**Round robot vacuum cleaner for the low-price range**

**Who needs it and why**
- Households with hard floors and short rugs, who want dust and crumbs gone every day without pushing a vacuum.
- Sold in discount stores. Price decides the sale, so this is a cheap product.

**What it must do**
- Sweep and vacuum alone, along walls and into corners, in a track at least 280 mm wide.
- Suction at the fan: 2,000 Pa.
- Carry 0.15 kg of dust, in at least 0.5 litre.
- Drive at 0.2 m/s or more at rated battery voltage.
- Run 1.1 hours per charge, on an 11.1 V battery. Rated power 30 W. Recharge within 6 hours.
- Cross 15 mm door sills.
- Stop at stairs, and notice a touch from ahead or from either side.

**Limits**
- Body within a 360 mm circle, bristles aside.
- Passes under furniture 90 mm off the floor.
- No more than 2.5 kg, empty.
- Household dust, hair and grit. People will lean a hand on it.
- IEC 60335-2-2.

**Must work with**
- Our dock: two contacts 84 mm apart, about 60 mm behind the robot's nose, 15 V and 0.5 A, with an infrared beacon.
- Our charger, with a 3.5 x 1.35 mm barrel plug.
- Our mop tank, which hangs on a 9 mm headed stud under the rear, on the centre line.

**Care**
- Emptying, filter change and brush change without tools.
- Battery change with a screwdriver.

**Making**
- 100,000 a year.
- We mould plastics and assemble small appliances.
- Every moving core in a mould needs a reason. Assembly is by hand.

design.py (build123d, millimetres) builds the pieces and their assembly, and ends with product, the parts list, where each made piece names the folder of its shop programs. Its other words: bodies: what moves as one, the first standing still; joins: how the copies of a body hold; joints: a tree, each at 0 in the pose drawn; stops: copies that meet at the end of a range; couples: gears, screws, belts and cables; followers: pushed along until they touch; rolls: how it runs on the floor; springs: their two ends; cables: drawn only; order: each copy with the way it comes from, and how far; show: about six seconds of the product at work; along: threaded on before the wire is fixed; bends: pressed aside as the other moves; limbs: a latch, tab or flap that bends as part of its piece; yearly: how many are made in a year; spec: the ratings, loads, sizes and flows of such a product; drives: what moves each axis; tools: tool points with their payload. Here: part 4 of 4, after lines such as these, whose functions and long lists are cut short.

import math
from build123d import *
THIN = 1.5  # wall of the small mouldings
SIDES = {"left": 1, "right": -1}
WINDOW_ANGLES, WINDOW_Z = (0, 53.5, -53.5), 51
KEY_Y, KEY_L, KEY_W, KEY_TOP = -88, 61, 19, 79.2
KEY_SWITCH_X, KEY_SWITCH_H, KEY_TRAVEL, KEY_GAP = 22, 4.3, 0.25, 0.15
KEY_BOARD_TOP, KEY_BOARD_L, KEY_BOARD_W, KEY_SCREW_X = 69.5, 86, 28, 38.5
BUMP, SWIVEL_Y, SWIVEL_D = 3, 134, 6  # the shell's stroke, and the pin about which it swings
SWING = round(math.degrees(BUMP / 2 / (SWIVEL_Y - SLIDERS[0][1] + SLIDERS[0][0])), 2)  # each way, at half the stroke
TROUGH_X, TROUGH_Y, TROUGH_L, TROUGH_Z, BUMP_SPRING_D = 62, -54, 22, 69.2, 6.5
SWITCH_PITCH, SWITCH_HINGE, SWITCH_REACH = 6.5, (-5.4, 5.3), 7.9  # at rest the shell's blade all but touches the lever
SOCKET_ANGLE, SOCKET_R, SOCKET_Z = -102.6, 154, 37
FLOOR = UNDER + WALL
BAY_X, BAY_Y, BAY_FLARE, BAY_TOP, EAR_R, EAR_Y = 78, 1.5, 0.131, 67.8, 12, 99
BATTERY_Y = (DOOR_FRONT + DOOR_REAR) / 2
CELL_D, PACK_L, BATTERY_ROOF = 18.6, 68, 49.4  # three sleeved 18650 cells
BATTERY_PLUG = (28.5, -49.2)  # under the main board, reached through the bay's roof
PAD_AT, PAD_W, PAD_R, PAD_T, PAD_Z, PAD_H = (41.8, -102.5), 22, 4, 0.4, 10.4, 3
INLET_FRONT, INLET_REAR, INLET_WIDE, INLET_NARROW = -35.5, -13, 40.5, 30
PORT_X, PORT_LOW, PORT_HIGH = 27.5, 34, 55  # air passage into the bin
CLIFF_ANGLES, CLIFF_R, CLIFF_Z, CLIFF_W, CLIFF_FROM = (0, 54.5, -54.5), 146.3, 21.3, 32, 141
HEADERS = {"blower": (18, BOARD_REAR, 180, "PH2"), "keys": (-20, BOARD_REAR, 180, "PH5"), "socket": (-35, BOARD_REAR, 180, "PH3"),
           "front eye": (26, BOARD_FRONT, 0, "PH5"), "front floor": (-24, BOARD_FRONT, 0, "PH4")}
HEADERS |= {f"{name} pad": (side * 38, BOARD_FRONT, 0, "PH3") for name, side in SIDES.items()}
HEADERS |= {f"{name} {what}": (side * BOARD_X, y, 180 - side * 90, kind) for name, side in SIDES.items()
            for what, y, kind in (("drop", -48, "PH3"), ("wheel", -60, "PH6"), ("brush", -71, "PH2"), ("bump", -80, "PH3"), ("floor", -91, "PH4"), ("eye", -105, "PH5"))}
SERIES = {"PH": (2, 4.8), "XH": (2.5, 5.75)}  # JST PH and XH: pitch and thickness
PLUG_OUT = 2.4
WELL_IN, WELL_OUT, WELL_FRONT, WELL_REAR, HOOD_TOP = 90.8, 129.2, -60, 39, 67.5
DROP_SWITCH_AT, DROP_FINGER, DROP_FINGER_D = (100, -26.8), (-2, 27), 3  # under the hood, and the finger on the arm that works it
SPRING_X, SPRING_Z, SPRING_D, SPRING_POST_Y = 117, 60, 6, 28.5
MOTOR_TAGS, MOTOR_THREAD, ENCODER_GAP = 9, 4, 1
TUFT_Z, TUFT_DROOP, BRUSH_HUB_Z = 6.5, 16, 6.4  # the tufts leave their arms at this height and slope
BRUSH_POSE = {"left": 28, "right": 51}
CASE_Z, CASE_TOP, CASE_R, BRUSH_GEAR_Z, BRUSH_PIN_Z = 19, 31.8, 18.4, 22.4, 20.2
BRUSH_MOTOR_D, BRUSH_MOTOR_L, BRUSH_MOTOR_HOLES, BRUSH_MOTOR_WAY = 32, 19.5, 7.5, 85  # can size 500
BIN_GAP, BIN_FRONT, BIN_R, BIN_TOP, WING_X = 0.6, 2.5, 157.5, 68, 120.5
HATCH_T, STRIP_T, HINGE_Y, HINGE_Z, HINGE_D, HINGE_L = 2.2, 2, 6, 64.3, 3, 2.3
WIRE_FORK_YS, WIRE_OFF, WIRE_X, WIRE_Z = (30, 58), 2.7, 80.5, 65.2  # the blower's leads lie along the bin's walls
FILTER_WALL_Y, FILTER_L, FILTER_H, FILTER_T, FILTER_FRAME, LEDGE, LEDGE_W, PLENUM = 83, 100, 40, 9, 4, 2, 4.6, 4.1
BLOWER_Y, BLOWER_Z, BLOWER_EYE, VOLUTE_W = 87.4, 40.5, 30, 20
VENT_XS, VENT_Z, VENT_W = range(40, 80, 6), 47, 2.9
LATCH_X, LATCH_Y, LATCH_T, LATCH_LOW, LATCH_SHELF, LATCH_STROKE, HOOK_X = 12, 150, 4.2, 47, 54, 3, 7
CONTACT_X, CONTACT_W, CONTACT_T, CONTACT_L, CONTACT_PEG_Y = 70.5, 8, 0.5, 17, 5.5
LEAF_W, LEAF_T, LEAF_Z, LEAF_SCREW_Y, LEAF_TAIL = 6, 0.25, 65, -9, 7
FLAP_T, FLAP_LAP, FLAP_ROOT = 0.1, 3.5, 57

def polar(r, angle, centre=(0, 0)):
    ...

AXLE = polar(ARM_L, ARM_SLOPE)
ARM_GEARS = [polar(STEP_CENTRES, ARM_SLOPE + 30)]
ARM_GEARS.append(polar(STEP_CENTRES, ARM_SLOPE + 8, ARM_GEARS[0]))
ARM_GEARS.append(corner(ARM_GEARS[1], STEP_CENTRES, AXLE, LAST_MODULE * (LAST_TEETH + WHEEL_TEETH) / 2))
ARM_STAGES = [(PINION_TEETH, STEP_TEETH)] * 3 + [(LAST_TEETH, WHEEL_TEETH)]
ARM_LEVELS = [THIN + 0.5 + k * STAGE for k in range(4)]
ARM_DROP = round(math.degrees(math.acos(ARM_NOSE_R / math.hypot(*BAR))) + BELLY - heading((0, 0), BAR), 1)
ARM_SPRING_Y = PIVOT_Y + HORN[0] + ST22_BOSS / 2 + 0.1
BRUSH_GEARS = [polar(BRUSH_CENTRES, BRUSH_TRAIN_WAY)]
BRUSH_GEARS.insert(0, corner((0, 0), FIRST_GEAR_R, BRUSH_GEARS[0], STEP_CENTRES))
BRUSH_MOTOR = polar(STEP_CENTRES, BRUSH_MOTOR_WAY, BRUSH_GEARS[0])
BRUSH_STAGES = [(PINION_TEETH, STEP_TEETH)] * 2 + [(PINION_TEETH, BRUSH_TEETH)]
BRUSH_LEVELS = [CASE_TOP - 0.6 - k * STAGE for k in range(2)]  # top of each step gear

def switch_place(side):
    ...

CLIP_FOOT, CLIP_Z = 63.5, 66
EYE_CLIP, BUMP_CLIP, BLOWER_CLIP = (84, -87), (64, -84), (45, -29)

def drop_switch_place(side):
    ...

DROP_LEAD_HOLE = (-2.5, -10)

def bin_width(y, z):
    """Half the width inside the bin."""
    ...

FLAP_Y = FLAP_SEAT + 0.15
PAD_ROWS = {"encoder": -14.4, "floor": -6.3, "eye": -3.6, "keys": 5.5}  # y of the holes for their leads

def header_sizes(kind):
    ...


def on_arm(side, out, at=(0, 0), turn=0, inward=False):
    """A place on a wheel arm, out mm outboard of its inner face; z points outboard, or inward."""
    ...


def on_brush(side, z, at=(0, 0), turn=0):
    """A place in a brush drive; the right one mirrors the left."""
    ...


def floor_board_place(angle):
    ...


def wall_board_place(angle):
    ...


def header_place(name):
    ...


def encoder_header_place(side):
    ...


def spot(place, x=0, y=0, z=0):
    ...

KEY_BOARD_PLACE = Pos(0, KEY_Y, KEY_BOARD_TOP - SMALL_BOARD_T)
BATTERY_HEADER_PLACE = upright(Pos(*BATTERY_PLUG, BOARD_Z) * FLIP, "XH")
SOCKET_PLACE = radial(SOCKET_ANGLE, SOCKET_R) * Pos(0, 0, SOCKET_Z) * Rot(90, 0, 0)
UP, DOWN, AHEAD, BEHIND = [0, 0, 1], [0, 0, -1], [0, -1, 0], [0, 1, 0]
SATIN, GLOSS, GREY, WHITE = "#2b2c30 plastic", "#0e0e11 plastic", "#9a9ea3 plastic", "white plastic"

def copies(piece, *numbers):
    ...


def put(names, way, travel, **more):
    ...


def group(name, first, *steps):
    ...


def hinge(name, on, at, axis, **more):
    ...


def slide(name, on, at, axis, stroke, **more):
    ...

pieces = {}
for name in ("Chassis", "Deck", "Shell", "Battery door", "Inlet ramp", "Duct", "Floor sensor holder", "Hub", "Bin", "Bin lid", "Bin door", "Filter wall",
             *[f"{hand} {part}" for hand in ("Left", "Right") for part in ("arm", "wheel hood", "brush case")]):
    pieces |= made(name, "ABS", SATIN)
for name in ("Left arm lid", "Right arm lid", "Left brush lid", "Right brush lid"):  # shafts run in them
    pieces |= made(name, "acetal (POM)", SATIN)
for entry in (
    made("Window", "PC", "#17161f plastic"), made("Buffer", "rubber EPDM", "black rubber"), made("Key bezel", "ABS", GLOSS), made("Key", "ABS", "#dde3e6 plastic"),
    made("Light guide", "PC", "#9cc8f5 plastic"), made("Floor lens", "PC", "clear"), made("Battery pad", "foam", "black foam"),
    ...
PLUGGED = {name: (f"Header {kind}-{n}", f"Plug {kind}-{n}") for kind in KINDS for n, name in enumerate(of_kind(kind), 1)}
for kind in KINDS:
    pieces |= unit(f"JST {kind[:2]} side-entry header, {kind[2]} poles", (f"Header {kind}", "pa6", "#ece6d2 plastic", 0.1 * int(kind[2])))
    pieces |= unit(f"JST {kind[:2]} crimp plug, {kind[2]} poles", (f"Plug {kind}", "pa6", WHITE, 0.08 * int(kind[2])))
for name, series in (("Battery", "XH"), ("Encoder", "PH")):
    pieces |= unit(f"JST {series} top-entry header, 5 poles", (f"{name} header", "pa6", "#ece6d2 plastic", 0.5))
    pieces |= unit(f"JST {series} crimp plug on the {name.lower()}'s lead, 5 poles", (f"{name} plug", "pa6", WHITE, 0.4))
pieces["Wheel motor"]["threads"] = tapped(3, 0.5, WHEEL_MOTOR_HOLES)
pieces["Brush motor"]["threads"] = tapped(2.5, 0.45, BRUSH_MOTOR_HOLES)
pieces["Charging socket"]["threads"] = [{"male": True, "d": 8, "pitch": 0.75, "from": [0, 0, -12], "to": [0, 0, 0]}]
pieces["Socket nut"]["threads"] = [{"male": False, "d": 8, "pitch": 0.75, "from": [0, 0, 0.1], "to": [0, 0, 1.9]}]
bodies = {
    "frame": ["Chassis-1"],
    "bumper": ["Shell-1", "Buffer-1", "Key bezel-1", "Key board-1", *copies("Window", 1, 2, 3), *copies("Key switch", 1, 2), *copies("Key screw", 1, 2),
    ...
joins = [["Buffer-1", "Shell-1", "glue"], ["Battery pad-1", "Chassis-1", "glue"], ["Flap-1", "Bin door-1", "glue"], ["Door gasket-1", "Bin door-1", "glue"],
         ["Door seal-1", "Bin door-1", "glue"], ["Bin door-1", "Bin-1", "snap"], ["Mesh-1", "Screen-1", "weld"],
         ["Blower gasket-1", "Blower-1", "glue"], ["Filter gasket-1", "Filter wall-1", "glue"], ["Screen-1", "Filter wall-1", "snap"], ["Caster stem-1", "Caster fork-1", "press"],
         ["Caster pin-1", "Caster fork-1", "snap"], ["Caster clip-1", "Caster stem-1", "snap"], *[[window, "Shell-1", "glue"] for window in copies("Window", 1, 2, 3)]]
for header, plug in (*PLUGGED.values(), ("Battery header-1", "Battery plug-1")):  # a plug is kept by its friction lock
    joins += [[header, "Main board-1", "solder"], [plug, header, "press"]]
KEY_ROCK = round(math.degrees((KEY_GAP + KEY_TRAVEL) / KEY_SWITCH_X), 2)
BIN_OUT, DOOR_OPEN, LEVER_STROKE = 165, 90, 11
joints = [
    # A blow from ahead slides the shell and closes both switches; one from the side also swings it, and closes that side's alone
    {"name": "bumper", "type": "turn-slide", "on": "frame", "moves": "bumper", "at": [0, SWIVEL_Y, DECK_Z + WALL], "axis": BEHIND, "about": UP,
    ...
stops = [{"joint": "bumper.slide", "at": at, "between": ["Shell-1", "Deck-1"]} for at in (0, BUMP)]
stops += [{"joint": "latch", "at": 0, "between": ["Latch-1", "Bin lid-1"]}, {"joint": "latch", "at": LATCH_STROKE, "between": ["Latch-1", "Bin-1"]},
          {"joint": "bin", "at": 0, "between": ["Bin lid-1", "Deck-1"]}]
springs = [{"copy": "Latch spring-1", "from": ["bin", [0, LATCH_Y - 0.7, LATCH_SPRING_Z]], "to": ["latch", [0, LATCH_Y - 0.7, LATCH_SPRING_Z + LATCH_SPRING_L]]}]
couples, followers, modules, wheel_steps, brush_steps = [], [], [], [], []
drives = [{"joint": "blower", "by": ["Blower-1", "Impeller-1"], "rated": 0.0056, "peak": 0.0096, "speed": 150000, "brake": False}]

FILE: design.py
for n, (name, side) in enumerate(SIDES.items(), 1):
    hand, outboard, inboard = name.capitalize(), [side, 0, 0], [-side, 0, 0]
    arm, lid, hood, case, case_lid = (f"{hand} {part}-1" for part in ("arm", "arm lid", "wheel hood", "brush case", "brush lid"))
    two, three = (2 * n - 1, 2 * n), (3 * n - 2, 3 * n - 1, 3 * n)

    # Wheel module
    train = [f"{gear}-{n}" for gear in ("Pinion", "Nylon step gear", "Acetal step gear", "Last step gear", "Wheel gear")]
    shafts = [f"{name} wheel motor", *[f"{name} wheel stage {k}" for k in (1, 2, 3)], f"{name} wheel"]
    bodies[f"{name} arm"] = [arm, lid, f"Wheel motor-{n}", *[f"Encoder {part}-{n}" for part in ("board", "header", "plug")], f"Axle bush-{n}",
                             *copies("Arm screw", *three), *copies("Gear pin", *three), *copies("Wheel motor screw", *two)]
    bodies |= {shaft: [gear] for shaft, gear in zip(shafts, train)}
    bodies[shafts[0]] += [f"Wheel motor shaft-{n}", f"Encoder magnet-{n}"]
    bodies[shafts[-1]] += [f"{part}-{n}" for part in ("Axle", "Hub", "Tyre", "Hub screw")]
    joints += [hinge(f"{name} arm", "frame", spot(on_arm(side, 0)), [-1, 0, 0], range=[0, ARM_DROP], lifted=True)]
    joints += [hinge(shaft, f"{name} arm", spot(on_arm(side, out, at)), [1, 0, 0]) for shaft, at, out in zip(shafts, [(0, 0), *ARM_GEARS, AXLE], [0, *[z + 3 for z in ARM_LEVELS[:3]], -3])]
    couples += [{"follows": shafts[k], "drive": shafts[k + 1], "ratio": -ARM_STAGES[k][1] / ARM_STAGES[k][0], "between": train[k:k + 2]} for k in (3, 2, 1, 0)]
    stops += [{"joint": f"{name} arm", "at": 0, "between": [arm, hood]}, {"joint": f"{name} arm", "at": ARM_DROP, "between": [arm, "Chassis-1"]}]
    springs += [{"copy": f"Arm spring-{n}", "from": [f"{name} arm", [side * SPRING_X, ARM_SPRING_Y, SPRING_Z]], "to": ["frame", [side * SPRING_X, SPRING_POST_Y, SPRING_Z]]}]
    drives += [{"joint": shafts[-1], "by": [f"Wheel motor-{n}", f"Wheel motor shaft-{n}"], "rated": 0.11, "peak": 0.31, "speed": 460, "brake": False}]
    joins += [[part, arm, "press"] for part in (f"Axle bush-{n}", *copies("Gear pin", *three))]  # and captive under the axle's head and the lid
    joins += [[train[0], f"Wheel motor shaft-{n}", "press"], [f"Encoder magnet-{n}", f"Wheel motor shaft-{n}", "glue"]]
    joins += [[f"Encoder header-{n}", f"Encoder board-{n}", "solder"], [f"Encoder plug-{n}", f"Encoder header-{n}", "press"]]  # a friction lock
    joins += [[train[-1], f"Axle-{n}", "press"], [f"Tyre-{n}", f"Hub-{n}", "overmould"], [f"Encoder board-{n}", f"Wheel motor-{n}", "solder"]]
    modules += [
        group(f"{name} tyre", f"Hub-{n}", put(f"Tyre-{n}", outboard, 20)),
        group(f"{name} encoder", f"Encoder board-{n}", put(f"Encoder header-{n}", inboard, 8)),
        group(f"{name} wheel module", arm, put(f"Axle bush-{n}", inboard, 12), put([f"Wheel motor-{n}", f"Wheel motor shaft-{n}"], inboard, 35),
              put(copies("Wheel motor screw", *two), outboard, 20), put(copies("Gear pin", *three), outboard, 20), *[put(gear, outboard, 20) for gear in train],
              put(f"Axle-{n}", inboard, 30), put(lid, outboard, 15), put(copies("Arm screw", *three), outboard, 15),
              put(f"@{name} encoder", inboard, 12), put(f"Encoder magnet-{n}", inboard, 10), put(f"@{name} tyre", inboard, 45), put(f"Hub screw-{n}", inboard, 12)),
    ]
    bodies[f"{name} drop lever"] = [f"Drop lever-{n}"]
    joints += [hinge(f"{name} drop lever", "frame", spot(drop_switch_place(side), *SWITCH_HINGE, 2.9), [0, 0, side], range=[0, LEVER_STROKE])]
    followers += [{"joint": f"{name} drop lever", "between": [f"Drop lever-{n}", arm], "toward": -1}]
    joins += [[f"Drop switch-{n}", hood, "snap"]]
    modules += [group(f"{name} hood", hood, put([f"Drop switch-{n}", f"Drop lever-{n}"], DOWN, 35))]
    wheel_steps += [put(f"@{name} wheel module", UP, 70), put(f"@{name} hood", UP, 40), put(copies("Hood screw", n, n + 2), UP, 42),
                    put(f"Arm spring-{n}", UP, 20), put(f"Encoder plug-{n}", inboard, 6)]

    # Brush drive
    train = [f"Pinion-{n + 2}", f"Acetal step gear-{n + 2}", f"Nylon step gear-{n + 2}", f"Brush gear-{n}"]
    shafts = [f"{name} brush motor", *[f"{name} brush stage {k}" for k in (1, 2)], f"{name} brush"]
    pins, tufts = copies("Gear pin", *[6 + k for k in two]), copies("Tuft", *three)
    bodies |= {shaft: [gear] for shaft, gear in zip(shafts, train)}
    bodies[shafts[0]] += [f"Brush motor shaft-{n}"]
    bodies[shafts[-1]] += [f"Brush post-{n}", f"Brush hub-{n}", *tufts]
    joints += [hinge(shaft, "frame", spot(on_brush(side, z, at)), [0, 0, -side]) for shaft, at, z in zip(shafts, [BRUSH_MOTOR, *BRUSH_GEARS, (0, 0)], [CASE_TOP + 5, *[z - 3 for z in BRUSH_LEVELS], CASE_Z])]
    couples += [{"follows": shafts[k], "drive": shafts[k + 1], "ratio": -BRUSH_STAGES[k][1] / BRUSH_STAGES[k][0], "between": train[k:k + 2]} for k in (2, 1, 0)]
    drives += [{"joint": shafts[-1], "by": [f"Brush motor-{n}", f"Brush motor shaft-{n}"], "rated": 0.04, "peak": 0.1, "speed": 900, "brake": False}]
    joins += [[part, case, "press"] for part in (f"Post bush-{n}", *pins)] + [[tuft, f"Brush hub-{n}", "overmould"] for tuft in tufts]
    joins += [[train[0], f"Brush motor shaft-{n}", "press"], [train[-1], f"Brush post-{n}", "press"], [f"Brush hub-{n}", f"Brush post-{n}", "snap"]]
    ways = [[*polar(1, BRUSH_POSE[name] + 120 * k), -math.tan(math.radians(TUFT_DROOP))] for k in range(3)]
    modules += [
        group(f"{name} brush top", case_lid, put([f"Brush motor-{n}", f"Brush motor shaft-{n}"], UP, 15), put(copies("Brush motor screw", *two), DOWN, 12), put(train[0], DOWN, 10)),
        group(f"{name} brush drive", case, put(f"Post bush-{n}", UP, 18), put(pins, UP, 18), put(train[3], UP, 18), put(f"Brush post-{n}", DOWN, 20),
              put(train[2], UP, 18), put(train[1], UP, 15), put(f"@{name} brush top", UP, 15), put(copies("Brush lid screw", *two), UP, 30)),
        group(f"{name} side brush", f"Brush hub-{n}", *[put(tuft, way, 20) for tuft, way in zip(tufts, ways)]),
    ]
    brush_steps += [put(f"@{name} brush drive", UP, 60), put(copies("Brush drive screw", *two), UP, 40)]

    # Bumper, key and contacts
    bodies[f"{name} bump lever"], bodies[f"{name} key button"] = [f"Bump lever-{n}"], [f"Key switch button-{n}"]
    joints += [hinge(f"{name} bump lever", "frame", spot(switch_place(side), *SWITCH_HINGE, 2.9), UP, range=[0, LEVER_STROKE]),
               slide(f"{name} key button", "bumper", (side * KEY_SWITCH_X, KEY_Y, KEY_BOARD_TOP + KEY_SWITCH_H), DOWN, KEY_TRAVEL)]
    followers += [{"joint": f"{name} bump lever", "between": [f"Bump lever-{n}", "Shell-1"], "toward": -1}, {"joint": f"{name} key button", "between": [f"Key switch button-{n}", "Key-1"], "toward": -1}]
    springs += [{"copy": f"Bumper spring-{n}", "from": ["bumper", [side * TROUGH_X, TROUGH_Y, TROUGH_Z]], "to": ["frame", [side * TROUGH_X, TROUGH_Y + TROUGH_L, TROUGH_Z]]}]
    joins += [[f"Bump switch-{n}", "Deck-1", "snap"], [f"Key switch-{n}", "Key board-1", "solder"], [f"Light guide-{n}", "Key-1", "glue"],
              [f"Charging pad-{n}", "Chassis-1", "stake"], [f"Bin contact-{n}", "Bin lid-1", "press"]]  # the bin's wall keeps the contact on its peg

order = [
    *modules,
    group("roller", "Caster roller-1", put("Caster pin-1", [1, 0, 0], 30)),
    group("caster", "Caster fork-1", put("Caster stem-1", UP, 12), put("@roller", DOWN, 20)),
    group("key", "Key-1", put(copies("Light guide", 1, 2), DOWN, 15)),
    group("key board", "Key board-1", *[put([f"Key switch-{n}", f"Key switch button-{n}"], UP, 8) for n in (1, 2)]),
    group("deck", "Deck-1", *[put([f"Bump switch-{n}", f"Bump lever-{n}"], DOWN, 12) for n in (1, 2)], put(copies("Contact leaf", 1, 2), DOWN, 12), put(copies("Leaf screw", 1, 2), DOWN, 20),
          put(copies("Wall sensor board", 1, 2, 3), DOWN, 12), put(copies("Wall sensor screw", 1, 2, 3), DOWN, 15), put(copies("Bumper spring", 1, 2), UP, 12)),
    group("top", "Shell-1", *[put(f"Window-{k}", [*polar(1, angle - 90), 0], 8) for k, angle in enumerate(WINDOW_ANGLES, 1)], put("Buffer-1", UP, 50),
          put("Key bezel-1", DOWN, 20), put("@key", DOWN, 20), put("@key board", DOWN, 20), put(copies("Key screw", 1, 2), DOWN, 15), put("@deck", DOWN, 50),
          put(copies("Shell washer", 1, 2, 3, 4), DOWN, 12), put(copies("Shell screw", 1, 2, 3, 4), DOWN, 15)),
    group("blower", ["Blower-1", "Impeller-1"], put(copies("Blower bush", 1, 2), UP, 10), put("Blower gasket-1", AHEAD, 8)),
    group("screen", "Screen-1", put("Mesh-1", BEHIND, 15)),
    group("filter", "Filter wall-1", put("Filter gasket-1", AHEAD, 20), put("Filter-1", AHEAD, 20), put("@screen", AHEAD, 15)),
    group("bin door", "Bin door-1", put("Flap-1", BEHIND, 20), put("Door seal-1", BEHIND, 20), put("Door gasket-1", AHEAD, 8)),
    group("bin", "Bin-1", put("Stud washer-1", DOWN, 10), put("Stud screw-1", DOWN, 12), put("@filter", UP, 60), put("@blower", UP, 60),
          put(copies("Blower washer", 1, 2), UP, 35), put(copies("Blower screw", 1, 2), UP, 45), put("Latch spring-1", UP, 30), put("Latch-1", UP, 30),
          put("@bin door", UP, 25, turn={"at": [0, HINGE_Y, HINGE_Z], "axis": [-1, 0, 0], "angle": DOOR_OPEN}),
          put(copies("Bin contact", 1, 2), UP, 20),  # they come soldered to the blower's leads
          put("Bin lid-1", UP, 40), put(copies("Bin screw", 1, 2, 3, 4), DOWN, 35)),
    {"put": ["Chassis-1"]},
    put(copies("Charging pad", 1, 2), DOWN, 8),  # each comes with its lead soldered on
    put("Battery pad-1", DOWN, 42),
    *[put(copies(piece, 1, 2, 3), UP, 25) for piece in ("Floor lens", "Floor sensor holder", "Floor sensor board", "Floor sensor screw")],
    group("socket", "Charging socket-1", put("Socket nut-1", [*polar(1, SOCKET_ANGLE + 90), 0], 18)), put("@socket", UP, 20),
    put("Inlet lip-1", UP, 55), put("Inlet ramp-1", UP, 55), put("Duct-1", UP, 52), put(copies("Duct screw", 1, 2), UP, 50),
    put("@caster", DOWN, 40), put("Caster clip-1", AHEAD, 7),
    *brush_steps, *wheel_steps,
    group("main board", "Main board-1", put([header for header, _ in PLUGGED.values()], UP, 8), put("Battery header-1", DOWN, 8)),
    put("@main board", UP, 15), put(copies("Board screw", 1, 2, 3, 4), UP, 15),
    *[put([plug for name, (_, plug) in PLUGGED.items() if HEADERS[name][2] == way], [*polar(1, way - 90), 0], 6) for way in (0, 90, 180, 270)],
    put("@bin", BEHIND, BIN_OUT),
    put("@top", UP, 50), put(copies("Case screw", 1, 2, 3, 4, 5, 6), DOWN, 35),
    put("Battery plug-1", DOWN, 42), put("Battery-1", DOWN, 42), put("Battery door-1", DOWN, 10), put(copies("Door screw", 1, 2), DOWN, 15),
    *[put(f"@{name} side brush", DOWN, 15) for name in SIDES],
]

RED, BLACK, YELLOW, BLUE = "red plastic", "black plastic", "yellow plastic", "blue plastic"
PH_PITCH = SERIES["PH"][0]
CHARGE_POLES = {BLACK: -PH_PITCH, RED: 0}  # from the middle of a three-pole plug


def plug_end(place, kind, pole):
    """Where a wire leaves a plug, and its direction; pole is its distance from the plug's middle."""
    middle = header_sizes(kind)[1] / 2
    return spot(place, pole, -PLUG_OUT, middle), [round(a - b, 3) for a, b in zip(spot(place, 0, -1), spot(place))]


def lead(d, colour, header, pole, *points):
    """A wire from a plug on top of the main board."""
    return wire(d, colour, plug_end(header_place(header), HEADERS[header][3], pole), *points)


def bundle(header, end, *points):
    """The 1 mm cores from a plug to a small board. end: its body, the place of the row's middle, and the direction in which they enter."""
    body, place, way = end
    poles, across = int(HEADERS[header][3][2]), polar(0.55, HEADERS[header][2])
    colours = (RED, BLACK, YELLOW, BLUE, WHITE)[:poles]
    offsets = [PH_PITCH * (k - (len(colours) - 1) / 2) for k in range(len(colours))]
    shift = PH_PITCH * (poles - len(colours)) / 2  # a sixth pole stays empty
    return [lead(1, colour, header, u - shift, *[((x + u * across[0], y + u * across[1], h + 0.3 * u), d) for (x, y, h), d in points], (body, spot(place, u), way))
            for u, colour in zip(offsets, colours)]


def row(place, name):
    return place * Pos(0, PAD_ROWS[name])


def battery_lead(k, colour):
    """It runs along the pack, round its far end and back, so that the pack comes right out of the bay before the plug is drawn."""
    pole, z = SERIES["XH"][0] * (k - 2), 40.8 - 1.7 * k
    x, y = BATTERY_PLUG[0] + pole, BATTERY_PLUG[1] + 2
    flank, end = 10.7 + 0.58 * (38.6 - z), -PACK_L / 2 - 2
    return wire(1.5, colour, plug_end(BATTERY_HEADER_PLACE, "XH5", pole), ((x - 6 - 1.7 * k, y, z), (-1, 0.05, 0)), ((-12, y + 0.5, z), (-1, 0, 0)), ((end + 6, y, z), (-1, 0, 0)),
                ((end, y - 6, z), AHEAD), ((end, 2 * BATTERY_Y - y + 6, z), AHEAD), ((end + 6, 2 * BATTERY_Y - y, z), (1, 0, 0)), ((0, 2 * BATTERY_Y - y, z), (1, 0, 0)),
                ((16, BATTERY_Y - flank, z), (1, 0.6, 0)))


def wire(d, colour, *points):
    """A point is a place and a direction on the frame, unless it names its body first."""
    return {"d": d, "finish": colour, "through": [[p[0] if len(p) == 3 else "frame", list(p[-2]), list(p[-1])] for p in points]}


# Rails: CELLS 11.1 V (9 to 12.6), from the pack through two XH poles each way and a 4 A fuse; it feeds only the main switch, and takes the charge.
#   VBAT, 3.1 A at most, behind that switch, a MOSFET which the start key or the dock closes and the controller holds; off, the pack gives 20 uA.
#   VIN 15 V 0.5 A from the dock's pads or the side socket, through a diode each and a 1 A fuse, to a stand-alone charger (12.6 V, 0.55 A, thermistor, timer).
#   +3V3 0.35 A from VBAT by a step-down converter.
# Wheel motors (0.43 A peak): a DRV8871 each, with the Hall encoder on the same five-core lead, plugged at both ends (six poles at the main board, the last empty).
# Brush motors (0.25 A peak) and blower (1.6 A): a low-side MOSFET and diode each; two wires, the blower's over the bin's leaf contacts.
#   Pole 1 goes to each brush motor's plus tag (clockwise, seen from the shaft); the right header has VBAT on pole 2, so that both brushes sweep inward.
# Floor sensors (four cores) and window sensors (five cores): ADC and timer inputs. Bump and wheel-drop switches (two wires) and keys (five cores): inputs.
# All three-pole plugs share one pin-out: 1 ground, 2 the charger's plus, 3 a switch. The pole that a plug doesn't use is empty, so a swap does no harm.
# There are no brakes and no stop button: the start key puts all drivers to sleep, and held for 5 s opens the main switch, as the controller's watchdog does.
# The leads to deck and shell are clipped under the deck; from there to their plugs they are 100 mm longer than drawn, to be plugged in before the top goes on
cables = [
    *[battery_lead(k, colour) for k, colour in enumerate((BLACK, BLACK, YELLOW, RED, RED))],
    *bundle("keys", ("bumper", row(KEY_BOARD_PLACE, "keys"), UP), ((-11.5, -31, 62.5), (1, 0, 0.15)), ((-3, -40, 64.5), AHEAD), ((-1, -70, 63), (0, -1, -0.1))),
    *bundle("front eye", ("frame", row(wall_board_place(0), "eye"), DOWN), ((19, -143.5, 62), (-1, -0.1, 0)), ((8, -143.5, 64), (-1, 0.4, 0))),
    *bundle("front floor", ("frame", row(floor_board_place(0), "floor"), DOWN), ((-22, -139, 51), DOWN), ((-11, -140, 42), (1, 0, 0))),
    *[lead(1.2, colour, "socket", CHARGE_POLES[colour], ((-52, -26 + way, 59), (-1, 0.2, 0)), ((-76, -19 + way, 63), (-1, 0.3, 0.5)), ((-88, -9 + way, 69.2), (-1, 0.5, 0)), ((-104 + way, 12, 69.2), BEHIND),
           ((-104 + way, 32, 69.2), BEHIND), ((-116, 43 + way, 68), (-1, 0, -0.3)), ((-135, 40 + way, 54), (-0.3, -0.4, -1)), (spot(SOCKET_PLACE, 2.6 * way, 0.8, -15), DOWN))
      for colour, way in ((BLACK, 1), (RED, -1))],
]
DROP_LEAD_Y = DROP_SWITCH_AT[1] - DROP_LEAD_HOLE[1]

for (name, side), colour in zip(SIDES.items(), (RED, BLACK)):
    angle = {"left": 1, "right": 2}[name]
    inboard, outboard = (-side, 0, 0), (side, 0, 0)
    cables += [
        *bundle(f"{name} wheel", (f"{name} arm", encoder_header_place(side) * Pos(0, -PLUG_OUT, SERIES["PH"][1] / 2), outboard), ((side * 58, -53, 52), (0, 1, -0.7)), ((side * 59, -37, 43), (0.3 * side, 1, -0.2))),
        *[lead(1.2, tint, f"{name} brush", -way, (spot(on_brush(side, CASE_TOP + THIN + BRUSH_MOTOR_L + 2.4, polar(way * MOTOR_TAGS, BRUSH_MOTOR_WAY + side * 90, BRUSH_MOTOR)), 0, 0.75), AHEAD))
          for tint, way in ((RED, 1), (BLACK, -1))],
        *[lead(1, tint, f"{name} bump", side * way * PH_PITCH, ((side * BUMP_CLIP[0], BUMP_CLIP[1], CLIP_Z + 0.6 * way), (side, -1, 0)), (spot(switch_place(side), x, -5, 2.9), (side, -1, 0)))
          for tint, way, x in ((YELLOW, -1, min(0, -5.08 * side) * side), (BLACK, 1, max(0, -5.08 * side) * side))],
        *[lead(1, tint, f"{name} drop", side * way * PH_PITCH, ((side * 62, -44 + way, 58), (side, 0.6, 0)), ((side * 80, -17 + 0.6 * way, 62), (side, 0.2, 0.8)), ((side * 90, DROP_LEAD_Y + 0.55 * way, 69.2), outboard),
               ((side * (DROP_SWITCH_AT[0] + DROP_LEAD_HOLE[0]), DROP_LEAD_Y + 0.55 * way, HOOD_TOP - 0.8), DOWN), (spot(drop_switch_place(side), x, -5, 2.9), AHEAD))
          for tint, way, x in ((BLUE, -1, -5.08), (BLACK, 1, 0))],
        lead(1.2, colour, f"{name} pad", CHARGE_POLES[colour], ((side * 39, -134, 53), DOWN), ((side * 40, -118, 42), (0, 1, -0.5)), ((side * PAD_AT[0], PAD_AT[1], 22), DOWN), ((side * PAD_AT[0], PAD_AT[1], PAD_Z + PAD_T), DOWN)),
        *bundle(f"{name} floor", ("frame", row(floor_board_place(CLIFF_ANGLES[angle]), "floor"), DOWN), ((side * 78, -92, 59), (side, 0, -0.3)), ((side * 102, -85, 43), (side, 0.3, -0.3))),
        *bundle(f"{name} eye", ("frame", row(wall_board_place(WINDOW_ANGLES[angle]), "eye"), DOWN), ((side * 70, -101, 60.5), (side, 0.4, 0)), ((side * EYE_CLIP[0], EYE_CLIP[1], CLIP_Z - 1), (side, 0.3, 0)),
                ((side * 99, -83, 62), (side, 0.5, -0.2))),
        lead(1.4, colour, "blower", -side, ((18 + side * 12, -30, 64.5), outboard), ((side * BLOWER_CLIP[0], BLOWER_CLIP[1], CLIP_Z - 1), (side, 0.2, 0)),
             ((side * 61, -22.5, 62.5), outboard), ((side * CONTACT_X, LEAF_SCREW_Y - LEAF_TAIL + 1, LEAF_Z - 1), (0, 1, 0.1))),
        wire(1.4, colour, ("bin", (side * (CONTACT_X + 3.2), 6.6, BIN_TOP - 1.2), (0, 1, -0.3)),
             *[("bin", (side * (bin_width(y, BIN_TOP) - WIRE_OFF), y, WIRE_Z - 0.9), (side * BAY_FLARE, 1, 0)) for y in WIRE_FORK_YS],
             ("bin", (side * WIRE_X, FILTER_WALL_Y - 2, WIRE_Z), BEHIND), ("bin", (side * WIRE_X, FILTER_WALL_Y + 6, WIRE_Z), BEHIND),
             ("bin", (side * 40, 120, 56), inboard), ("bin", (side * 9.9, 121, BLOWER_Z + 9.9), (-side, 0, -0.6))),
    ]


def sweep_step(distance, turns, seconds, **more):
    return {"move": {"roll": distance, "left brush": 360 * turns, "right brush": 360 * turns, "blower": 1440 * turns, **more}, "seconds": seconds, "steady": True}


product = {
    "name": "Robot vacuum",
    "yearly": 100000,
    "pieces": pieces,
    "bodies": bodies,
    "joins": joins,
    "joints": joints,
    "stops": stops,
    "couples": couples,
    "followers": followers,
    "springs": springs,
    "drives": drives,
    "limbs": [{"name": "flap", "of": "Flap-1", "box": [[-PORT_X - 5, PORT_LOW - 5, -1], [PORT_X + 5, FLAP_ROOT, 1]], "at": [0, FLAP_Y + FLAP_T, FLAP_ROOT], "axis": [1, 0, 0], "range": [0, 60]}],
    "bends": [[f"Contact leaf-{n}", f"Bin contact-{n}"] for n in (1, 2)] + [[tuft, "Caster roller-1"] for tuft in copies("Tuft", *range(1, 7))],
    "rolls": {"along": AHEAD, "wheels": [["left wheel", "Tyre-1"], ["right wheel", "Tyre-2"], ["roller", "Caster roller-1"]]},
    "tools": [{"on": "Bin-1", "at": [0, 45, 30], "payload_kg": 0.15}],
    "cables": cables,
    "order": order,
    "show": [
        {"move": {"key": -KEY_ROCK}, "seconds": 0.3},
        {"move": {"key": 0, "flap": 50}, "light": True, "seconds": 0.3},
        sweep_step(300, 3, 2),
        {"move": {"bumper.slide": BUMP}, "seconds": 0.2},
        {"move": {"bumper.slide": BUMP / 2}, "seconds": 0.1},
        {"move": {"bumper.turn": SWING}, "seconds": 0.1},
        {"move": {"bumper.slide": 0, "bumper.turn": 0, "caster": 180}, "seconds": 0.3},
        sweep_step(0, 6, 2),
        {"move": {"flap": 0, "latch": LATCH_STROKE}, "seconds": 0.3},
        {"move": {"bin": 45}, "seconds": 0.7},
        {"move": {"bin": 0}, "seconds": 0.7},
        {"move": {"latch": 0}, "seconds": 0.2},
    ],
    "spec": {"size": [320, 320, 80], "grams": 2000, "volts": 11.1, "watts": 30, "run_hours": 1.1,
             "flows": [{"of": "air", "bar": 0.02, "in": [0, (INLET_FRONT + INLET_REAR) / 2, FLOOR], "out": [VENT_XS[2], 147, VENT_Z + 10], "open": {"flap": 60}, "bore": 2}]},
}
